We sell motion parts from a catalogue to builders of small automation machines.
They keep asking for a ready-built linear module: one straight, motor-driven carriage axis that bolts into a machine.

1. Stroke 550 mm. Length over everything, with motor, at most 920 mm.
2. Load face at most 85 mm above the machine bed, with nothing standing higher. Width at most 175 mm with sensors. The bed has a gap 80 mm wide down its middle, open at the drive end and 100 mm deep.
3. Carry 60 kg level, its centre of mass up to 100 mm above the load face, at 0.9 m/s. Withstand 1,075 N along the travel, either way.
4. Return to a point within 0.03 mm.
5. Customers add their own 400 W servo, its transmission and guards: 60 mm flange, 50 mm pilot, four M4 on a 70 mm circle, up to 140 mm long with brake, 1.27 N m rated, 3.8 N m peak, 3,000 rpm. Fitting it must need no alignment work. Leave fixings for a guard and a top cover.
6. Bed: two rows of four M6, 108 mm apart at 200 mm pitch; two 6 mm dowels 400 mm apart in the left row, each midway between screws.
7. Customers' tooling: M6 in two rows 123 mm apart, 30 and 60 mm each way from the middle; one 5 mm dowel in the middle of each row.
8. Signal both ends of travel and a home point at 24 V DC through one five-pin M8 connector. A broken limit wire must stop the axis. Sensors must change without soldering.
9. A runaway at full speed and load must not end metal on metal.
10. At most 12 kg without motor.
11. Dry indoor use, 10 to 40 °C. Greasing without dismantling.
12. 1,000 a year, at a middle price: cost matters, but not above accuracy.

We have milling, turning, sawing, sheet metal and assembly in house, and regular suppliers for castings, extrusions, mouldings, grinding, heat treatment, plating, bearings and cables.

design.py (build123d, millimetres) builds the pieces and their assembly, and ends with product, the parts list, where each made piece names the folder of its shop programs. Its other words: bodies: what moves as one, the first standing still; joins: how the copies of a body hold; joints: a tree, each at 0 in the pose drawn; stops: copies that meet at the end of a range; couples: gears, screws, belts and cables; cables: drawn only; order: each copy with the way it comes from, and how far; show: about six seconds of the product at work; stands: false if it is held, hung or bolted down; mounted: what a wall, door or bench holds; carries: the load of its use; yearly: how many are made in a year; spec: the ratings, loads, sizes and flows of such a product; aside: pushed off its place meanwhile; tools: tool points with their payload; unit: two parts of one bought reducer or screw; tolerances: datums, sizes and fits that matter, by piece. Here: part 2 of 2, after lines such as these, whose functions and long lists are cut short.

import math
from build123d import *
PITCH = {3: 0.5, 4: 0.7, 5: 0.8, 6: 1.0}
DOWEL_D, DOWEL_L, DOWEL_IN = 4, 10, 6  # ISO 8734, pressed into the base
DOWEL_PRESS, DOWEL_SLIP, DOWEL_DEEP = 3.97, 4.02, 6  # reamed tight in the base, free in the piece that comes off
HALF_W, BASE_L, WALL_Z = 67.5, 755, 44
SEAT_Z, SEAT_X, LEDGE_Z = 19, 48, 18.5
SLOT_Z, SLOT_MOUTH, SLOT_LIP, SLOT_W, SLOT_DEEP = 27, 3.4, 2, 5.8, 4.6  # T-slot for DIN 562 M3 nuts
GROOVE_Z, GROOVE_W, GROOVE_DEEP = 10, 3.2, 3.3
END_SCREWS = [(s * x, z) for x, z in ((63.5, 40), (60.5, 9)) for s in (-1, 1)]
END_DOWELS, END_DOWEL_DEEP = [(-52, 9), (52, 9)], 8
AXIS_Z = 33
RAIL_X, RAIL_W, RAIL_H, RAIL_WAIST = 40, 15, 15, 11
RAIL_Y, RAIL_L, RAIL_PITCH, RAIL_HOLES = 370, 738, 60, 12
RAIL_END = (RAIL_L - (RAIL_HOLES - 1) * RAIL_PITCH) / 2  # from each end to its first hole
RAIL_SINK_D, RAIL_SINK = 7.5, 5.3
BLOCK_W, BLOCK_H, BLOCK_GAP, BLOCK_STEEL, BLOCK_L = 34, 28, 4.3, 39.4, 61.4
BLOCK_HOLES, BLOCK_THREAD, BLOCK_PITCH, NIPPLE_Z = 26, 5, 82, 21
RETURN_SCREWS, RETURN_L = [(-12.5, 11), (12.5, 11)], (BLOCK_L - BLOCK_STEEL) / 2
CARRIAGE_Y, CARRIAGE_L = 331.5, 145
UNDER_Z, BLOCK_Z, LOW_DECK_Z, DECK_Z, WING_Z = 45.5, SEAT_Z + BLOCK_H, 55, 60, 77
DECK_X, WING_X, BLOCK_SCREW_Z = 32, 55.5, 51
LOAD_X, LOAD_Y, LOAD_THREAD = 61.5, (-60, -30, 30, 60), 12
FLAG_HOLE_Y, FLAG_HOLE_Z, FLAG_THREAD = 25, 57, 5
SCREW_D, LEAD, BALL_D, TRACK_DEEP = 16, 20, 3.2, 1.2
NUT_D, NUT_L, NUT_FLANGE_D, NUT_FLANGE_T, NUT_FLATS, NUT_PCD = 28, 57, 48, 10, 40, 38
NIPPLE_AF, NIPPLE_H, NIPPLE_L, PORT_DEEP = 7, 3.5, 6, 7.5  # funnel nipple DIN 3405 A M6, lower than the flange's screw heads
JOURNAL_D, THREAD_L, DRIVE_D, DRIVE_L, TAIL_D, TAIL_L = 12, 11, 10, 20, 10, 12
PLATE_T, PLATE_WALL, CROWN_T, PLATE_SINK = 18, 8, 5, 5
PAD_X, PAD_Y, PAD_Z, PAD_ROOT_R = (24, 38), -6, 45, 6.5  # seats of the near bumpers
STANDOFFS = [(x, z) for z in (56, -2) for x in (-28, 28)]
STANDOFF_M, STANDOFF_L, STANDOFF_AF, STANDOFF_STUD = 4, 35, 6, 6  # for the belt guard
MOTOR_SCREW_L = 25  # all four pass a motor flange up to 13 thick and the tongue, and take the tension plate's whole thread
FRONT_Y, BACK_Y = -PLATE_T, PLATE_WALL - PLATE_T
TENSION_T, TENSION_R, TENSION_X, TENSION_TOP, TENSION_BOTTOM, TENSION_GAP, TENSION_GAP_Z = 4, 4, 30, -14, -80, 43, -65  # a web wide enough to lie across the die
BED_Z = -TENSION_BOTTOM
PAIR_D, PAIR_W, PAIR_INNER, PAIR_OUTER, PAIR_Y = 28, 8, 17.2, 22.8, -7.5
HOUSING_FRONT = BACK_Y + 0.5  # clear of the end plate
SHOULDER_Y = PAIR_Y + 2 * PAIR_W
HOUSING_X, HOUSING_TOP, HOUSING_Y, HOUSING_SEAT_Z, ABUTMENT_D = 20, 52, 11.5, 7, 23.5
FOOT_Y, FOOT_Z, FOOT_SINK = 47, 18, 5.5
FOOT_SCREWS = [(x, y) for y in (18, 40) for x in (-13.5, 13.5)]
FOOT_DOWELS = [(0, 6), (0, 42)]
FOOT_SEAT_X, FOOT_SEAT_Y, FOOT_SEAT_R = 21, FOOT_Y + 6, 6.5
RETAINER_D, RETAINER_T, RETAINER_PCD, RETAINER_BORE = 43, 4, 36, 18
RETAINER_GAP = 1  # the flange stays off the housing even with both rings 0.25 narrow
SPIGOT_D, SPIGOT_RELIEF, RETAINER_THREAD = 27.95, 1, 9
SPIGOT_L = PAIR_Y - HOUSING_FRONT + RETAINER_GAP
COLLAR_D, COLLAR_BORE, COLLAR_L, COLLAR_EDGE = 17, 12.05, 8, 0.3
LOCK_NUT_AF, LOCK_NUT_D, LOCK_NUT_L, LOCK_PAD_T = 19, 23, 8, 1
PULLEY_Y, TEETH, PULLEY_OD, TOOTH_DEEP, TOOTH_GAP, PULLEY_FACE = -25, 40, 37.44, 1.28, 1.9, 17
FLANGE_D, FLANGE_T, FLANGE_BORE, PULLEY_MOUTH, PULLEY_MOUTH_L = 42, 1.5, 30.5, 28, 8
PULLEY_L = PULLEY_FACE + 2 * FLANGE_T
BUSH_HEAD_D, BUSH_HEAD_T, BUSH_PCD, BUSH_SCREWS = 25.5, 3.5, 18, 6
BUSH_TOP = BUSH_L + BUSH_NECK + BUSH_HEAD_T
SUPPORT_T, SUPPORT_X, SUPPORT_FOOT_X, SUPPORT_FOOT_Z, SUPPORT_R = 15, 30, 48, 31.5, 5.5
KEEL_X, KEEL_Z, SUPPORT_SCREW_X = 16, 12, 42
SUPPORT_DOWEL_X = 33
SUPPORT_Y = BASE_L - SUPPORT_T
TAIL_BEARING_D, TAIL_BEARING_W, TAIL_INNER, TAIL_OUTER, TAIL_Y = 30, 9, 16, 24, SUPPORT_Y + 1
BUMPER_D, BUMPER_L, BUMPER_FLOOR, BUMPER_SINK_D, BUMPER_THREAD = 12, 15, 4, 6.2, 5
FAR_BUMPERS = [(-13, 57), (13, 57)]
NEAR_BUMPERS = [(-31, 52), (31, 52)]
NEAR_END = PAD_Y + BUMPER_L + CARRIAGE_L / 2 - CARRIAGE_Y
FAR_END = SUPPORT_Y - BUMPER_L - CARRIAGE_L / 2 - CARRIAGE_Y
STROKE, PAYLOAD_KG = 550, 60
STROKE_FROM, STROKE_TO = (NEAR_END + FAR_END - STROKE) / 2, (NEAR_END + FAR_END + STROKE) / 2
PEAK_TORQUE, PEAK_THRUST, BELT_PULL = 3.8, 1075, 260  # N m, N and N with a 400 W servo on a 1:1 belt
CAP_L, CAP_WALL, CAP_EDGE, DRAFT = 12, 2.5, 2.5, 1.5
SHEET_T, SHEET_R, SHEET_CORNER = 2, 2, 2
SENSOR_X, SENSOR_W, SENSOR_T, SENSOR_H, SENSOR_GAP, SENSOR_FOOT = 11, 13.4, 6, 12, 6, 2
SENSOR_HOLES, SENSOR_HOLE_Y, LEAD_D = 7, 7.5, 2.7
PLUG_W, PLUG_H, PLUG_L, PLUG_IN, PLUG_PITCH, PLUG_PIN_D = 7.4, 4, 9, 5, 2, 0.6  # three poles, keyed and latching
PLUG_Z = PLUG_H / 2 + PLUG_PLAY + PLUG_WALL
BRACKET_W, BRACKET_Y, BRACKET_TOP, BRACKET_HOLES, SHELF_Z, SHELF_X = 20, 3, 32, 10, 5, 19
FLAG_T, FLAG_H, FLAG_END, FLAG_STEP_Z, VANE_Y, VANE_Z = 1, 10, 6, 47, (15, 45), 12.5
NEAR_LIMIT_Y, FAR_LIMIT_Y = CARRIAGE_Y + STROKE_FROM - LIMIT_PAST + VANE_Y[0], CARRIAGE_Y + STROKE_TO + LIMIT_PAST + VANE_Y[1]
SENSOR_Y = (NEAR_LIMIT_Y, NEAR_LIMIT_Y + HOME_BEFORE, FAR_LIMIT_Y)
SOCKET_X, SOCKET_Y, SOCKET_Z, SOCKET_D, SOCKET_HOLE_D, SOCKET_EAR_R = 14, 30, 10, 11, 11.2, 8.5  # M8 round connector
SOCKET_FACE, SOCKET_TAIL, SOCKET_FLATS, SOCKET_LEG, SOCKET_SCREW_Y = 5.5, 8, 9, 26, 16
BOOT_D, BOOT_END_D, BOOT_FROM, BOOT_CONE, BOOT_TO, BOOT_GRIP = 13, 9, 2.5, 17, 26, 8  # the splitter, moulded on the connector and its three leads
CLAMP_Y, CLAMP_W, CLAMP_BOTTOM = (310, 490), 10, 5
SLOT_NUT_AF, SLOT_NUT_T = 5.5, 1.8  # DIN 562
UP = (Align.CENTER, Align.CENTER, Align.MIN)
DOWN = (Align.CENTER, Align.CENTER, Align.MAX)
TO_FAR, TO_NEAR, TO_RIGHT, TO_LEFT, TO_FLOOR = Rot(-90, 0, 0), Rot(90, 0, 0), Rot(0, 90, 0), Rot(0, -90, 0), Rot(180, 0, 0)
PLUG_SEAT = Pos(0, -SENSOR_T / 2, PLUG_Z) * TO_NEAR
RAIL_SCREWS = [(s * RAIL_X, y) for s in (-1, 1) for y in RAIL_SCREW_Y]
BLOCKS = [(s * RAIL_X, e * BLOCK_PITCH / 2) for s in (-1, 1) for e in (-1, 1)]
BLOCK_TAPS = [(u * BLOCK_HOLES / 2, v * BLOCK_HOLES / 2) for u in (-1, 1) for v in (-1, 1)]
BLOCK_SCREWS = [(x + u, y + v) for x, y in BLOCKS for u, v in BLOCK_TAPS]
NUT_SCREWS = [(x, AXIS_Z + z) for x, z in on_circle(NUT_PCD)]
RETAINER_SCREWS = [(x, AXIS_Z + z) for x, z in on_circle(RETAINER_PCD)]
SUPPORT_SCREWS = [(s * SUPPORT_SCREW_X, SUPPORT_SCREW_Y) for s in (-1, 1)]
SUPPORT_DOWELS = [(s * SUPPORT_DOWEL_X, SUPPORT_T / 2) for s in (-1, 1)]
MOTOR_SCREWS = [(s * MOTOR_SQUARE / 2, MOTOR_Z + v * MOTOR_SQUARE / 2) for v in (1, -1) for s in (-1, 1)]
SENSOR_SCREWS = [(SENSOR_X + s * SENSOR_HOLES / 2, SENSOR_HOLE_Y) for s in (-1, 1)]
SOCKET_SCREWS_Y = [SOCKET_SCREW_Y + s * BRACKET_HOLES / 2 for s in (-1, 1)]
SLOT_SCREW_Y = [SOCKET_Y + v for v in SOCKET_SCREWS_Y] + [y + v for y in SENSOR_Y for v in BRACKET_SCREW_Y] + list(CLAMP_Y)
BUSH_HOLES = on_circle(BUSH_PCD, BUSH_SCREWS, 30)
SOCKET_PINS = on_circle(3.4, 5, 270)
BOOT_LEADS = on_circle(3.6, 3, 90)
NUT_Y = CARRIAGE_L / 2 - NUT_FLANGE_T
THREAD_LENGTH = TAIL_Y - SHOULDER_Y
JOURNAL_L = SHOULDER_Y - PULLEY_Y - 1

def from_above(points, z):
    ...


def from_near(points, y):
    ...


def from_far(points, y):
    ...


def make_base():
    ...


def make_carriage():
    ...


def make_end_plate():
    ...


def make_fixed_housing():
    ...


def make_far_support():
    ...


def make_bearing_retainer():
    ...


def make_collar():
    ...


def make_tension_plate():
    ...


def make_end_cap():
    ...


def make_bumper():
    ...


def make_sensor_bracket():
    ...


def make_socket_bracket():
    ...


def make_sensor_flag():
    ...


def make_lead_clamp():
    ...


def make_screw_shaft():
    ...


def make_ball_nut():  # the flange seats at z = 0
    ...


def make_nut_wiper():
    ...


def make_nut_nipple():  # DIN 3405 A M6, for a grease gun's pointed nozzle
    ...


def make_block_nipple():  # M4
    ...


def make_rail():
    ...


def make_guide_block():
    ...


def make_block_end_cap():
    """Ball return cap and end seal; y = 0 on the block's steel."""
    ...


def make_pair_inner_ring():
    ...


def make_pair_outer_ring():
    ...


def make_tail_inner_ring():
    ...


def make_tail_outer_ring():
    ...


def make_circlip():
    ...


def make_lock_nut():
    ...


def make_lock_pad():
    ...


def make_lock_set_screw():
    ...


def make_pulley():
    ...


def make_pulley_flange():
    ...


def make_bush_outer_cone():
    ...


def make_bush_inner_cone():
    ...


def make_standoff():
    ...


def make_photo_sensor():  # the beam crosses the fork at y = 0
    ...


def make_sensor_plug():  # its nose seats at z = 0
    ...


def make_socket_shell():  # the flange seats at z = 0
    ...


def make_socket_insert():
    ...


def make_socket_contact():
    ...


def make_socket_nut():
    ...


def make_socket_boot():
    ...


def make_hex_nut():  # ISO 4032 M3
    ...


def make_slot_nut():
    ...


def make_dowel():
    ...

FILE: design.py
def make_cap_screw(size, length):  # ISO 4762
    head, key = {2: (3.8, 1.5), 3: (5.5, 2.5), 4: (7, 3), 5: (8.5, 4), 6: (10, 5)}[size]
    with BuildPart() as screw:
        Cylinder(head / 2, size, align=UP)
        Cylinder(size / 2, length, align=DOWN)
        ends = screw.edges().filter_by(GeomType.CIRCLE).sort_by(Axis.Z)
        chamfer([ends[0], ends[-1]], 0.1 * size)
        with BuildSketch(Plane.XY.offset(size)):
            RegularPolygon(key / 2, 6, major_radius=False)
        extrude(amount=-0.55 * size, mode=Mode.SUBTRACT)
    return screw.part


def make_pan_screw(length):  # ISO 7045 M3
    with BuildPart() as screw:
        Cylinder(2.8, 2.4, align=UP)
        fillet(screw.edges().sort_by(Axis.Z)[-1], 1.3)
        Cylinder(1.5, length, align=DOWN)
        chamfer(screw.edges().sort_by(Axis.Z)[0], 0.35)
        with BuildSketch(Plane.XY.offset(2.4)):
            Rectangle(2.8, 0.7)
            Rectangle(0.7, 2.8)
        extrude(amount=-1.4, mode=Mode.SUBTRACT)
    return screw.part


def on_axis(y, way=TO_FAR):
    return Pos(0, y, AXIS_Z) * way


def on_wall(y, x=0.0, z=0.0):
    return Pos(HALF_W + x, y, z)


if __name__ == "__main__":
    bumper, dowel, rail, block, block_cap, block_nipple = make_bumper(), make_dowel(), make_rail(), make_guide_block(), make_block_end_cap(), make_block_nipple()
    pair_inner, pair_outer, flange, wiper = make_pair_inner_ring(), make_pair_outer_ring(), make_pulley_flange(), make_nut_wiper()
    standoff, sensor, bracket, clamp, slot_nut, contact = make_standoff(), make_photo_sensor(), make_sensor_bracket(), make_lead_clamp(), make_slot_nut(), make_socket_contact()
    m2x12, m3x12, m3x20, m4x8, m4x12 = [make_cap_screw(*s) for s in ((2, 12), (3, 12), (3, 20), (4, 8), (4, 12))]
    m4x16, m4x25, m5x12, m5x20, m6x25 = [make_cap_screw(*s) for s in ((4, 16), (4, MOTOR_SCREW_L), (5, 12), (5, 20), (6, 25))]
    m3x5, m3x6, m3x8 = [make_pan_screw(length) for length in (5, 6, 8)]
    m3_nut, plug = make_hex_nut(), make_sensor_plug()
    slider, half_turn = Pos(0, CARRIAGE_Y, 0), Rot(0, 0, 180)
    blocks = [slider * Pos(x, y, SEAT_Z) * (half_turn if y < 0 else Pos()) for x, y in BLOCKS]
    returns = [place * way * Pos(0, BLOCK_STEEL / 2, 0) for place in blocks for way in (Pos(), half_turn)]
    nut, pulley = slider * on_axis(NUT_Y), on_axis(PULLEY_Y, TO_NEAR)
    lock_nut, retainer_y = on_axis(PAIR_Y - COLLAR_L, TO_NEAR), HOUSING_FRONT - RETAINER_GAP
    bumpers = from_far(NEAR_BUMPERS, PAD_Y) + from_near(FAR_BUMPERS, SUPPORT_Y)
    # The four motor screws come out and go back in through the motor's flange. Until then the lower two are only started,
    # and the upper two are run home, so that they clamp the tension plate and their tips stand out of it
    motor_screws = from_far(MOTOR_SCREWS[:2], BACK_Y) + from_far(MOTOR_SCREWS[2:], FRONT_Y - TENSION_T + MOTOR_SCREW_L)
    socket = on_wall(SOCKET_Y + SHEET_T, SOCKET_X, SOCKET_Z) * TO_NEAR
    cap = Pos(0, BASE_L, 0) * half_turn * TO_NEAR
    assembly = Compound(children=[
        Pos() * make_base(),  # Base-1
        Pos() * make_end_plate(),  # End plate-1
        cap * make_end_cap(),  # End cap-1
        Pos() * make_fixed_housing(),  # Fixed housing-1
        Pos(0, SUPPORT_Y, 0) * make_far_support(),  # Far support-1
        Pos(0, FRONT_Y, 0) * make_tension_plate(),  # Tension plate-1
        slider * make_carriage(),  # Carriage-1
        *[Pos(s * RAIL_X, RAIL_Y, SEAT_Z) * rail for s in (-1, 1)],  # Rail
        *[place * block for place in blocks],  # Guide block
        *[place * block_cap for place in returns],  # Block end cap
        *[place * hole * m2x12 for place in returns for hole in from_far(RETURN_SCREWS, RETURN_L - 2)],  # Block cap screw
        *[place * Pos(0, BLOCK_L / 2, NIPPLE_Z) * TO_FAR * block_nipple for place in blocks],  # Block grease nipple
        on_axis(SHOULDER_Y) * make_screw_shaft(),  # Ball screw shaft-1
        nut * make_ball_nut(),  # Ball nut-1
        nut * Pos(0, 0, NUT_FLANGE_T - NUT_L) * TO_FLOOR * wiper,  # Nut wiper-1
        nut * Pos(0, 0, NUT_FLANGE_T) * wiper,  # Nut wiper-2
        nut * Pos(0, -NUT_PCD / 2, NUT_FLANGE_T) * make_nut_nipple(),  # Nut grease nipple-1
        *[on_axis(PAIR_Y + k * PAIR_W) * pair_inner for k in (0, 1)],  # Fixed bearing inner ring
        *[on_axis(PAIR_Y + k * PAIR_W) * pair_outer for k in (0, 1)],  # Fixed bearing outer ring
        on_axis(retainer_y, TO_NEAR) * make_bearing_retainer(),  # Bearing retainer-1
        on_axis(PAIR_Y, TO_NEAR) * make_collar(),  # Collar-1
        lock_nut * make_lock_nut(),  # Lock nut-1
        lock_nut * Pos(0, JOURNAL_D / 2, LOCK_NUT_L / 2) * TO_FAR * make_lock_pad(),  # Lock nut pad-1
        lock_nut * Pos(0, JOURNAL_D / 2 + LOCK_PAD_T + 4, LOCK_NUT_L / 2) * TO_FAR * make_lock_set_screw(),  # Lock nut set screw-1
        on_axis(TAIL_Y) * make_tail_inner_ring(),  # Floating bearing inner ring-1
        on_axis(TAIL_Y) * make_tail_outer_ring(),  # Floating bearing outer ring-1
        on_axis(TAIL_Y + TAIL_BEARING_W) * make_circlip(),  # Circlip-1
        pulley * make_pulley(),  # Pulley-1
        *[pulley * Pos(0, 0, z) * flange for z in (0, PULLEY_L - FLANGE_T)],  # Pulley flange
        pulley * make_bush_outer_cone(),  # Locking bush outer cone-1
        pulley * make_bush_inner_cone(),  # Locking bush inner cone-1
        *[pulley * place * m3x12 for place in from_above(BUSH_HOLES, BUSH_TOP)],  # Locking bush screw
        *[place * standoff for place in from_near(STANDOFFS, FRONT_Y)],  # Standoff
        *[place * bumper for place in bumpers],  # Bumper
        *[on_wall(y) * bracket for y in SENSOR_Y],  # Sensor bracket
        *[on_wall(y, SENSOR_X, SHELF_Z) * sensor for y in SENSOR_Y],  # Photo sensor
        *[on_wall(y, SENSOR_X, SHELF_Z) * PLUG_SEAT * plug for y in SENSOR_Y],  # Sensor plug
        on_wall(CARRIAGE_Y) * make_sensor_flag(),  # Sensor flag-1
        on_wall(SOCKET_Y) * make_socket_bracket(),  # Socket bracket-1
        socket * make_socket_shell(),  # Socket shell-1
        socket * make_socket_insert(),  # Socket insert-1
        *[socket * Pos(*pin) * contact for pin in SOCKET_PINS],  # Socket contact
        socket * Pos(0, 0, SHEET_T) * make_socket_nut(),  # Socket nut-1
        socket * make_socket_boot(),  # Socket boot-1
        *[on_wall(y) * clamp for y in CLAMP_Y],  # Lead clamp
        *[place * dowel for place in from_above(FOOT_DOWELS, HOUSING_SEAT_Z - DOWEL_IN)],  # Dowel
        *[Pos(x, SUPPORT_Y + y, SEAT_Z - DOWEL_IN) * dowel for x, y in SUPPORT_DOWELS],  # Dowel
        *[place * dowel for place in from_near(END_DOWELS, DOWEL_IN)],  # Dowel
        *[place * m4x16 for place in from_above(RAIL_SCREWS, SEAT_Z + RAIL_H - RAIL_SINK)],  # Rail screw
        *[slider * place * m4x8 for place in from_above(BLOCK_SCREWS, BLOCK_SCREW_Z)],  # Block screw, thread lock
        *[slider * place * m5x20 for place in from_far(NUT_SCREWS, NUT_Y + NUT_FLANGE_T)],  # Nut screw, thread lock
        *[place * m5x12 for place in from_above(FOOT_SCREWS, FOOT_Z - FOOT_SINK)],  # Housing screw, thread lock
        *[Pos(x, SUPPORT_Y + y, SUPPORT_FOOT_Z) * m6x25 for x, y in SUPPORT_SCREWS],  # Support screw
        *[place * m4x12 for place in from_near(RETAINER_SCREWS, retainer_y - RETAINER_T)],  # Retainer screw, thread lock
        *[place * m4x25 for place in motor_screws],  # Motor screw
        *[place * m3x20 for place in from_near(END_SCREWS, FRONT_Y + PLATE_SINK)],  # Plate screw
        *[cap * place * m3x8 for place in from_above(END_SCREWS, CAP_WALL)],  # Cap screw
        *[place * Pos(0, 0, BUMPER_FLOOR) * m3x8 for place in bumpers],  # Bumper screw, thread lock
        *[on_wall(y, -SLOT_LIP, SLOT_Z) * TO_LEFT * slot_nut for y in SLOT_SCREW_Y],  # Slot nut
        *[on_wall(y, SHEET_T, SLOT_Z) * TO_RIGHT * m3x6 for y in SLOT_SCREW_Y],  # Slot screw
        *[on_wall(y + v, x, SHELF_Z - SHEET_T) * TO_FLOOR * m3x8 for y in SENSOR_Y for x, v in SENSOR_SCREWS],  # Sensor screw
        *[on_wall(y + v, x, SHELF_Z + SENSOR_FOOT) * m3_nut for y in SENSOR_Y for x, v in SENSOR_SCREWS],  # Sensor nut
        *[on_wall(CARRIAGE_Y + s * FLAG_HOLE_Y, FLAG_T, FLAG_HOLE_Z) * TO_RIGHT * m3x5 for s in (-1, 1)],  # Flag screw, thread lock
    ])
    assembly.move(Pos(0, 0, BED_Z))


def copies(name, first, last=None):
    """Names of copies: 1 to first, or first to last."""
    return [f"{name}-{k}" for k in (range(first, last + 1) if last else range(1, first + 1))]


def made(folder, material, finish):
    return {"folder": folder, "material": material, "finish": finish}


def bought(name, material, finish, grams, *threads):
    return {"bought": name, "material": material, "finish": finish, "grams": grams, **({"threads": list(threads)} if threads else {})}


def screw(size, finish="black steel"):
    return {"bought": size, "finish": finish}


def thread(male, d, pitch, start, end):
    return {"male": male, "d": d, "pitch": pitch, "from": list(start), "to": list(end)}


def put(names, way, travel):
    return {"put": [names] if isinstance(names, str) else names, "from": way, "travel": travel}


def lead(k, *way):
    """A sensor's lead: from its plug, by the points (x, y, z) of its way along the wall, into the moulded splitter."""
    start, (u, v) = (SENSOR_X, SENSOR_Y[k] - SENSOR_T / 2 - PLUG_L, SHELF_Z + PLUG_Z), BOOT_LEADS[(k + 1) % 3]
    way += tuple((SOCKET_X + u, y, SOCKET_Z + v) for y in (BOOT_Y + 4, BOOT_Y - BOOT_GRIP))
    return {"d": LEAD_D, "finish": "black rubber", "through": [["frame", [HALF_W + x, y, BED_Z + z], NEAR] for x, y, z in (start, *way)]}


ABOVE, BELOW, NEAR, FAR, RIGHT = [0, 0, 1], [0, 0, -1], [0, -1, 0], [0, 1, 0], [1, 0, 0]
GUIDE = f"profile rail and carriage 15, standard, class H, {RAIL_L} long, first hole {RAIL_END:g} from the end, two blocks, 11.4 kN"
BALL_SCREW = f"ball screw and nut 16 x 20, C7, thread {THREAD_LENGTH:g} long, ends machined, 5.4 kN"
PAIR = "angular contact ball bearing 7001 A 2RS, 12 x 28 x 8, matched pair DB"
LOCK_NUT = "bearing lock nut M12x1 with brass pad and set screw"
PULLEY = "timing pulley HTD 3M, 40 teeth, 15 mm belt, bore 23"
BUSH = "keyless locking bush 10 x 23, 25 N m"
SOCKET = "moulded 3-way sensor splitter cable with circular connector M8 B, 5 pins, male, panel, rear mount, 30 V, 3 A"
BOOT_Y = SOCKET_Y + SHEET_T + BOOT_TO
IN_GROOVE = GROOVE_W / 2 - GROOVE_DEEP


def block_unit(k):
    return [f"Guide block-{k}", *copies("Block end cap", 2 * k - 1, 2 * k), *copies("Block cap screw", 4 * k - 3, 4 * k), f"Block grease nipple-{k}"]


def sensor_steps(k):
    steps = [{"put": [f"Sensor bracket-{k}"]}, put(f"Photo sensor-{k}", ABOVE, 30), put(copies("Sensor screw", 2 * k - 1, 2 * k), BELOW, 15),
             put(copies("Sensor nut", 2 * k - 1, 2 * k), ABOVE, 15)]
    return [{"group": f"sensor {k}", "steps": steps}, put(f"@sensor {k}", RIGHT, 30)]


NUT_UNIT = ["Ball nut-1", *copies("Nut wiper", 2)]
TAIL_UNIT = ["Floating bearing inner ring-1", "Floating bearing outer ring-1"]
LOCK_NUT_UNIT = ["Lock nut-1", "Lock nut pad-1", "Lock nut set screw-1"]
PULLEY_UNIT = ["Pulley-1", *copies("Pulley flange", 2)]
BUSH_UNIT = ["Locking bush outer cone-1", "Locking bush inner cone-1", *copies("Locking bush screw", BUSH_SCREWS)]

product = {
    "name": "Ball screw linear module, 135 mm wide, 550 mm stroke",
    "yearly": 1000,
    "pieces": {
        "Base": made("base", "aluminium 6063-T6", "clear anodised aluminium"),
        "Carriage": made("carriage", "aluminium 6063-T6", "clear anodised aluminium"),
        "End plate": made("end_plate", "aluminium 6061-T6", "clear anodised aluminium"),
        "Fixed housing": made("fixed_housing", "aluminium 6061-T6", "clear anodised aluminium"),
        "Far support": made("far_support", "aluminium 6061-T6", "clear anodised aluminium"),
        "Bearing retainer": made("bearing_retainer", "steel C45", "blackened steel"),
        "Collar": made("collar", "steel C45", "blackened steel"),
        "Tension plate": made("tension_plate", "stainless steel 304", "stainless steel"),
        "End cap": made("end_cap", "ABS", "black plastic"),
        "Bumper": made("bumper", "TPU", "#ecebe4 plastic"),
        "Sensor flag": made("sensor_flag", "steel DC01", "zinc steel"),
        "Sensor bracket": made("sensor_bracket", "steel DC01", "zinc steel"),
        "Socket bracket": made("socket_bracket", "steel DC01", "zinc steel"),
        "Lead clamp": made("lead_clamp", "acetal (POM)", "black plastic"),
        "Rail": bought(GUIDE, "bearing steel", "grey steel", 1070),
        "Guide block": bought(GUIDE, "bearing steel", "ground steel", 160, *[thread(False, 4, PITCH[4], (x, y, BLOCK_H), (x, y, BLOCK_H - BLOCK_THREAD)) for x, y in BLOCK_TAPS],
                              *[thread(False, 2, 0.4, (x, e * BLOCK_STEEL / 2, z), (x, e * (BLOCK_STEEL / 2 - 4.5), z)) for x, z in RETURN_SCREWS for e in (-1, 1)]),
        "Block end cap": bought(GUIDE, "acetal (POM)", "black plastic", 8, thread(False, 4, PITCH[4], (0, RETURN_L, NIPPLE_Z), (0, RETURN_L - 5, NIPPLE_Z))),
        "Block cap screw": bought(GUIDE, "alloy steel 12.9", "black steel", 0.4, thread(True, 2, 0.4, (0, 0, 0), (0, 0, -12))),
        "Block grease nipple": bought(GUIDE, "brass", "brass", 1, thread(True, 4, PITCH[4], (0, 0, 0), (0, 0, -4))),
        "Ball screw shaft": bought(BALL_SCREW, "bearing steel", "bright steel", 1180, thread(True, JOURNAL_D, 1, (0, 0, -JOURNAL_L), (0, 0, THREAD_L - JOURNAL_L))),
        "Ball nut": bought(BALL_SCREW, "bearing steel", "grey steel", 250, thread(False, 6, 1, (0, -NUT_PCD / 2, NUT_FLANGE_T), (0, -NUT_PCD / 2, NUT_FLANGE_T - PORT_DEEP))),
        "Nut wiper": bought(BALL_SCREW, "acetal (POM)", "black plastic", 1.5),
        "Nut grease nipple": bought("funnel grease nipple M6 x 1, DIN 3405 A", "zinc steel", "zinc steel", 2, thread(True, 6, 1, (0, 0, -NIPPLE_L), (0, 0, 0))),
        "Fixed bearing inner ring": bought(PAIR, "bearing steel", "ground steel", 7),
        "Fixed bearing outer ring": bought(PAIR, "bearing steel", "ground steel", 15),
        "Floating bearing inner ring": {"bought": "BEARING 6200"},
        "Floating bearing outer ring": {"bought": "BEARING 6200", "finish": "grey steel"},
        "Circlip": bought("shaft circlip DIN 471 10 x 1, groove 9.6 x 1.1", "spring steel", "blackened spring steel", 0.43),
        "Lock nut": bought(LOCK_NUT, "steel C45", "blackened steel", 14, thread(False, JOURNAL_D, 1, (0, 0, 0), (0, 0, LOCK_NUT_L))),
        "Lock nut pad": bought(LOCK_NUT, "brass", "brass", 0.07),
        "Lock nut set screw": bought(LOCK_NUT, "steel 45H", "black steel", 0.3),
        "Pulley": bought(PULLEY, "steel C45", "#a3968d metal", 55),
        "Pulley flange": bought(PULLEY, "steel DC01", "dark polished steel", 7.7),
        "Locking bush outer cone": bought(BUSH, "steel C45", "grey steel", 23),
        "Locking bush inner cone": bought(BUSH, "steel C45", "grey steel", 17),
        "Locking bush screw": bought(BUSH, "alloy steel 12.9", "black steel", 1),
        "Standoff": bought("male-female hexagon standoff M4 x 35 + 6, 6 across flats, steel, nickel plated", "free-cutting steel 11SMnPb30", "nickel", 8.5,
                           thread(True, STANDOFF_M, PITCH[STANDOFF_M], (0, 0, 0), (0, 0, -STANDOFF_STUD)),
                           thread(False, STANDOFF_M, PITCH[STANDOFF_M], (0, 0, STANDOFF_L), (0, 0, STANDOFF_L - STANDOFF_STUD))),
        "Photo sensor": bought("slotted photo sensor, 6 mm gap, NPN, light-on, 24 V 15 mA, with keyed 3-pin socket", "PBT-GF30", "black plastic", 2),
        "Sensor plug": bought("keyed latching plug, 3 poles, 2 mm pitch, 2 A, supplied crimped on the splitter cable", "pa66", "white plastic", 0.3),
        "Socket shell": bought(SOCKET, "brass, nickel plated", "nickel", 10.4, thread(True, SOCKET_D, 1, (0, 0, 0), (0, 0, SOCKET_FACE))),
        "Socket insert": bought(SOCKET, "pa66", "black plastic", 0.35),
        "Socket contact": bought(SOCKET, "brass, gold plated", "gold", 0.08),
        "Socket nut": bought(SOCKET, "brass, nickel plated", "nickel", 1.1, thread(False, SOCKET_D, 1, (0, 0, 0), (0, 0, 2.5))),
        "Socket boot": bought(SOCKET, "TPU", "black plastic", 2.5),
        "Dowel": bought("hardened dowel pin 4 m6 x 10, steel, ISO 8734", "hardened steel, 60 HRC", "ground steel", 1),
        "Slot nut": bought("square nut DIN 562 M3", "zinc steel", "zinc steel", 0.3, thread(False, 3, PITCH[3], (0, 0, 0), (0, 0, SLOT_NUT_T))),
        "Rail screw": screw("ISO4762 M4x16"),
        "Block screw, thread lock": screw("ISO4762 M4x8"),
        "Nut screw, thread lock": screw("ISO4762 M5x20"),
        "Housing screw, thread lock": screw("ISO4762 M5x12"),
        "Support screw": screw("ISO4762 M6x25"),
        "Retainer screw, thread lock": screw("ISO4762 M4x12"),
        "Motor screw": screw(f"ISO4762 M4x{MOTOR_SCREW_L}"),
        "Plate screw": screw("ISO4762 M3x20"),
        "Cap screw": screw("ISO7045 M3x8", "stainless steel"),
        "Bumper screw, thread lock": screw("ISO7045 M3x8", "stainless steel"),
        "Slot screw": screw("ISO7045 M3x6", "stainless steel"),
        "Sensor screw": screw("ISO7045 M3x8", "stainless steel"),
        "Sensor nut": screw("ISO4032 M3", "stainless steel"),
        "Flag screw, thread lock": screw("ISO7045 M3x5", "stainless steel"),
    },
    "bodies": {
        "frame": ["Base-1"],
        "carriage": ["Carriage-1", *[name for k in range(1, 5) for name in block_unit(k)], *NUT_UNIT, "Nut grease nipple-1", "Sensor flag-1",
                     *copies("Block screw, thread lock", len(BLOCK_SCREWS)), *copies("Nut screw, thread lock", 4), *copies("Flag screw, thread lock", 2)],
        "screw": ["Ball screw shaft-1", *copies("Fixed bearing inner ring", 2), "Collar-1", *LOCK_NUT_UNIT, "Floating bearing inner ring-1", "Circlip-1", *PULLEY_UNIT, *BUSH_UNIT],
    },
    "joins": [*[[name, "Base-1", "press"] for name in copies("Dowel", 6)],
              ["Floating bearing inner ring-1", "Ball screw shaft-1", "press"],
              ["Circlip-1", "Ball screw shaft-1", "snap"],
              ["Locking bush inner cone-1", "Ball screw shaft-1", "press"],  # slides on, and grips when its screws draw the cones together
              ["Locking bush outer cone-1", "Pulley-1", "press"],  # spread into the pulley by the same screws
              ["Socket insert-1", "Socket shell-1", "press"],
              *[[name, "Socket insert-1", "press"] for name in copies("Socket contact", len(SOCKET_PINS))],
              *[[f"Sensor plug-{k}", f"Photo sensor-{k}", "snap"] for k in (1, 2, 3)]],
    "joints": [
        {"name": "travel", "type": "slide", "on": "frame", "moves": "carriage", "at": [0, CARRIAGE_Y, BED_Z + AXIS_Z], "axis": FAR, "range": [NEAR_END, FAR_END]},
        {"name": "screw", "type": "hinge", "on": "frame", "moves": "screw", "at": [0, 0, BED_Z + AXIS_Z], "axis": FAR},
    ],
    "stops": [{"joint": "travel", "at": NEAR_END, "between": ["Carriage-1", "Bumper-1"]}, {"joint": "travel", "at": FAR_END, "between": ["Carriage-1", "Bumper-3"]}],
    # In use the screw drives the carriage; the couple is written from the carriage's side, whose range bounds both
    "couples": [{"follows": "screw", "drive": "travel", "ratio": -360 / LEAD, "between": ["Ball screw shaft-1", "Ball nut-1"], "unit": True}],
    "tools": [{"on": "Carriage-1", "at": [0, CARRIAGE_Y, BED_Z + WING_Z], "payload_kg": PAYLOAD_KG}],
    # Supply: 24 V DC, 45 mA, fused in the machine's controller, on socket pins 1 and 3. Near limit, home and far limit each have one
    # three-core lead and switch pins 2, 4 and 5. The limits conduct while their beam is clear, so a broken lead stops the axis.
    # Connector, splitter, leads and plugs come as one tested cable; a sensor is changed by pulling its plug.
    # The controller's soft limits end the stroke. The switches back them up, and the bumpers take what the motor hasn't braked by then.
    # The axis is bare: motor, brake, encoder, drive and stop button are the machine's, and its torque comes in at the pulley.
    "cables": [
        lead(0),
        lead(1, *[(SHELF_X + 2, NEAR_LIMIT_Y + v, SHELF_Z + PLUG_Z) for v in (13, -13)]),
        lead(2, *[(IN_GROOVE, y, GROOVE_Z) for y in (FAR_LIMIT_Y - 45, *CLAMP_Y[::-1], NEAR_LIMIT_Y - 10)]),
    ],
    "order": [
        {"put": ["Base-1"]},
        put(copies("Dowel", 4), ABOVE, 40),
        put(copies("Dowel", 5, 6), NEAR, 15),
        put(copies("Slot nut", len(SLOT_SCREW_Y)), NEAR, BASE_L),
        put(copies("Rail", 2), ABOVE, 40),  # each against its own milled shoulder, and held there while its screws are tightened
        put(copies("Rail screw", len(RAIL_SCREWS)), ABOVE, 40),
        put(block_unit(1), NEAR, 340), put(block_unit(3), NEAR, 340), put(block_unit(2), FAR, 430), put(block_unit(4), FAR, 430),
        put("Carriage-1", ABOVE, 60),  # its shoulder against the right blocks, whose screws are tightened first
        put(copies("Block screw, thread lock", len(BLOCK_SCREWS)), ABOVE, 40),
        put("Fixed housing-1", ABOVE, 50),
        put(copies("Housing screw, thread lock", 4), ABOVE, 60),
        {"group": "ball screw", "steps": [
            {"put": ["Ball screw shaft-1", *NUT_UNIT]},
            put("Nut grease nipple-1", FAR, 15),
            put(TAIL_UNIT, FAR, 20),
            put("Circlip-1", FAR, 10),
        ]},
        put("@ball screw", FAR, BASE_L + 50),  # through carriage and housing, until the nut seats in its pilot
        put(copies("Nut screw, thread lock", 4), FAR, 30),  # tightened now, from the open far end
        # The screw is wound back one turn for the far support, and then forward, so that its bearing enters the bore
        {**put("Far support-1", ABOVE, 60), "aside": {name: [0, -LEAD, 0] for name in ["Ball screw shaft-1", *TAIL_UNIT, "Circlip-1"]}},
        put(copies("Support screw", 2), ABOVE, 60),
        put(["Fixed bearing inner ring-2", "Fixed bearing outer ring-2"], NEAR, 60),
        put(["Fixed bearing inner ring-1", "Fixed bearing outer ring-1"], NEAR, 55),
        put("Bearing retainer-1", NEAR, 45),
        put(copies("Retainer screw, thread lock", 4), NEAR, 20),  # 1 N m, crosswise
        put("Collar-1", NEAR, 45),
        put(LOCK_NUT_UNIT, NEAR, 35),
        put(copies("Bumper", 3, 4), NEAR, 20),
        put(copies("Bumper screw, thread lock", 3, 4), NEAR, 25),
        {"group": "motor end", "steps": [
            {"put": ["End plate-1"]},
            put(copies("Bumper", 2), FAR, 20),
            put(copies("Bumper screw, thread lock", 2), FAR, 25),
            put("Tension plate-1", NEAR, 20),
            put(copies("Motor screw", 4), FAR, 30),
        ]},
        put("@motor end", NEAR, 60),
        put(copies("Plate screw", 4), NEAR, 30),
        put(PULLEY_UNIT, NEAR, 30),
        put(BUSH_UNIT, NEAR, 30),
        put(copies("Standoff", 4), NEAR, 15),
        put("End cap-1", FAR, 20),
        put(copies("Cap screw", 4), FAR, 25),
        put("Sensor flag-1", RIGHT, 20),
        put(copies("Flag screw, thread lock", 2), RIGHT, 20),
        put("Socket bracket-1", RIGHT, 30),
        put(copies("Slot screw", len(SOCKET_SCREWS_Y)), RIGHT, 30),
        put(["Socket shell-1", "Socket insert-1", "Socket boot-1", *copies("Socket contact", len(SOCKET_PINS))], FAR, 20),
        put("Socket nut-1", NEAR, 15),
        # The far lead is laid in its groove now: its plug can't pass behind the sensor brackets and lead clamps that cover it next
        *[step for k in (1, 2, 3) for step in sensor_steps(k)],
        put(copies("Lead clamp", 2), RIGHT, 30),
        put(copies("Slot screw", len(SOCKET_SCREWS_Y) + 1, len(SLOT_SCREW_Y)), RIGHT, 30),
        put(copies("Sensor plug", 3), NEAR, 10),
    ],
    "show": [{"move": {"travel": STROKE_FROM}, "seconds": 1.5}, {"move": {"travel": STROKE_TO}, "seconds": 2.5},
             {"move": {"travel": 150}, "seconds": 1}, {"move": {"travel": 0}, "seconds": 1}],
    "carries": [{"on": ["Carriage-1"], "newtons": round(PAYLOAD_KG * 9.81)}],
    "stands": False,
    "mounted": ["Base-1"],  # by eight M6 and two dowels of the machine that it goes into
    "tolerances": {
        # The underside is faced first; seats, shoulders and dowel holes are then cut in one set-up, with the base bolted down on it.
        # One cutter runs both seats and shoulders, so they are level and parallel with each other well inside their bands.
        "Base": {"general": "ISO 2768-mK", "datums": [[0, RAIL_Y, 0], [RAIL_X - RAIL_W / 2, RAIL_Y, SEAT_Z + 1], [SEAT_X, 0, LEDGE_Z - 2]],
                 "features": [*[{"at": [s * RAIL_X, RAIL_Y, SEAT_Z], "place": 0.04} for s in (-1, 1)],
                              {"at": [RAIL_W / 2 - RAIL_X, RAIL_Y, SEAT_Z + 1], "place": 0.03},
                              {"at": [0, FOOT_SEAT_Y / 2, HOUSING_SEAT_Z], "place": 0.04},
                              *[{"at": [x, y, HOUSING_SEAT_Z / 2], "position": 0.02} for x, y in FOOT_DOWELS],
                              *[{"at": [x, SUPPORT_Y + y, SEAT_Z - 3], "position": 0.02} for x, y in SUPPORT_DOWELS]]},
        "Carriage": {"general": "ISO 2768-mK", "datums": [[RAIL_X, 0, BLOCK_Z], [RAIL_X + BLOCK_W / 2, 0, BLOCK_Z - 1], [0, NUT_Y, AXIS_Z + NUT_PCD / 2]],
                     "features": [{"at": [LOAD_X, 10, WING_Z], "place": 0.03}, {"at": [0, NUT_Y - NUT_L / 2, AXIS_Z], "size": "H7", "position": 0.04}]},
        "Bearing retainer": {"general": "ISO 2768-mK", "datums": [[(ABUTMENT_D + SPIGOT_D) / 4, 0, -SPIGOT_L], [SPIGOT_D / 2, 0, -SPIGOT_L / 2]],
                             "features": [{"at": [RETAINER_PCD / 2, 0, 0], "place": 0.1}]},
        "Fixed housing": {"general": "ISO 2768-mK", "datums": [[0, FOOT_SEAT_Y / 2, HOUSING_SEAT_Z], [*FOOT_DOWELS[0], HOUSING_SEAT_Z + 2],
                                                                [DOWEL_SLIP / 2, FOOT_DOWELS[1][1], HOUSING_SEAT_Z + 2]],
                          "features": [{"at": [0, 0, AXIS_Z], "size": "H7", "position": 0.04, "ra": 0.8},
                                       {"at": [(ABUTMENT_D + PAIR_D) / 4, SHOULDER_Y, AXIS_Z], "place": 0.05}, {"at": [HOUSING_X - 2, HOUSING_FRONT, AXIS_Z], "place": 0.05}]},
        "Far support": {"general": "ISO 2768-mK", "datums": [[SUPPORT_SCREW_X, SUPPORT_T - 2, SEAT_Z], [*SUPPORT_DOWELS[0], SEAT_Z + 2],
                                                              [SUPPORT_DOWEL_X, (SUPPORT_T + DOWEL_SLIP) / 2, SEAT_Z + 2]],
                        "features": [{"at": [0, SUPPORT_T / 2, AXIS_Z], "size": "H7", "position": 0.04, "ra": 0.8}]},
    },
    "spec": {
        "grams": 10000,
        "volts": 24,
        "loads": [{"joint": "screw", "newton_metres": PEAK_TORQUE}, {"on": "Carriage-1", "newtons": PEAK_THRUST, "way": FAR},
                  {"on": "Pulley-1", "newtons": BELT_PULL, "way": BELOW}],
    },
}
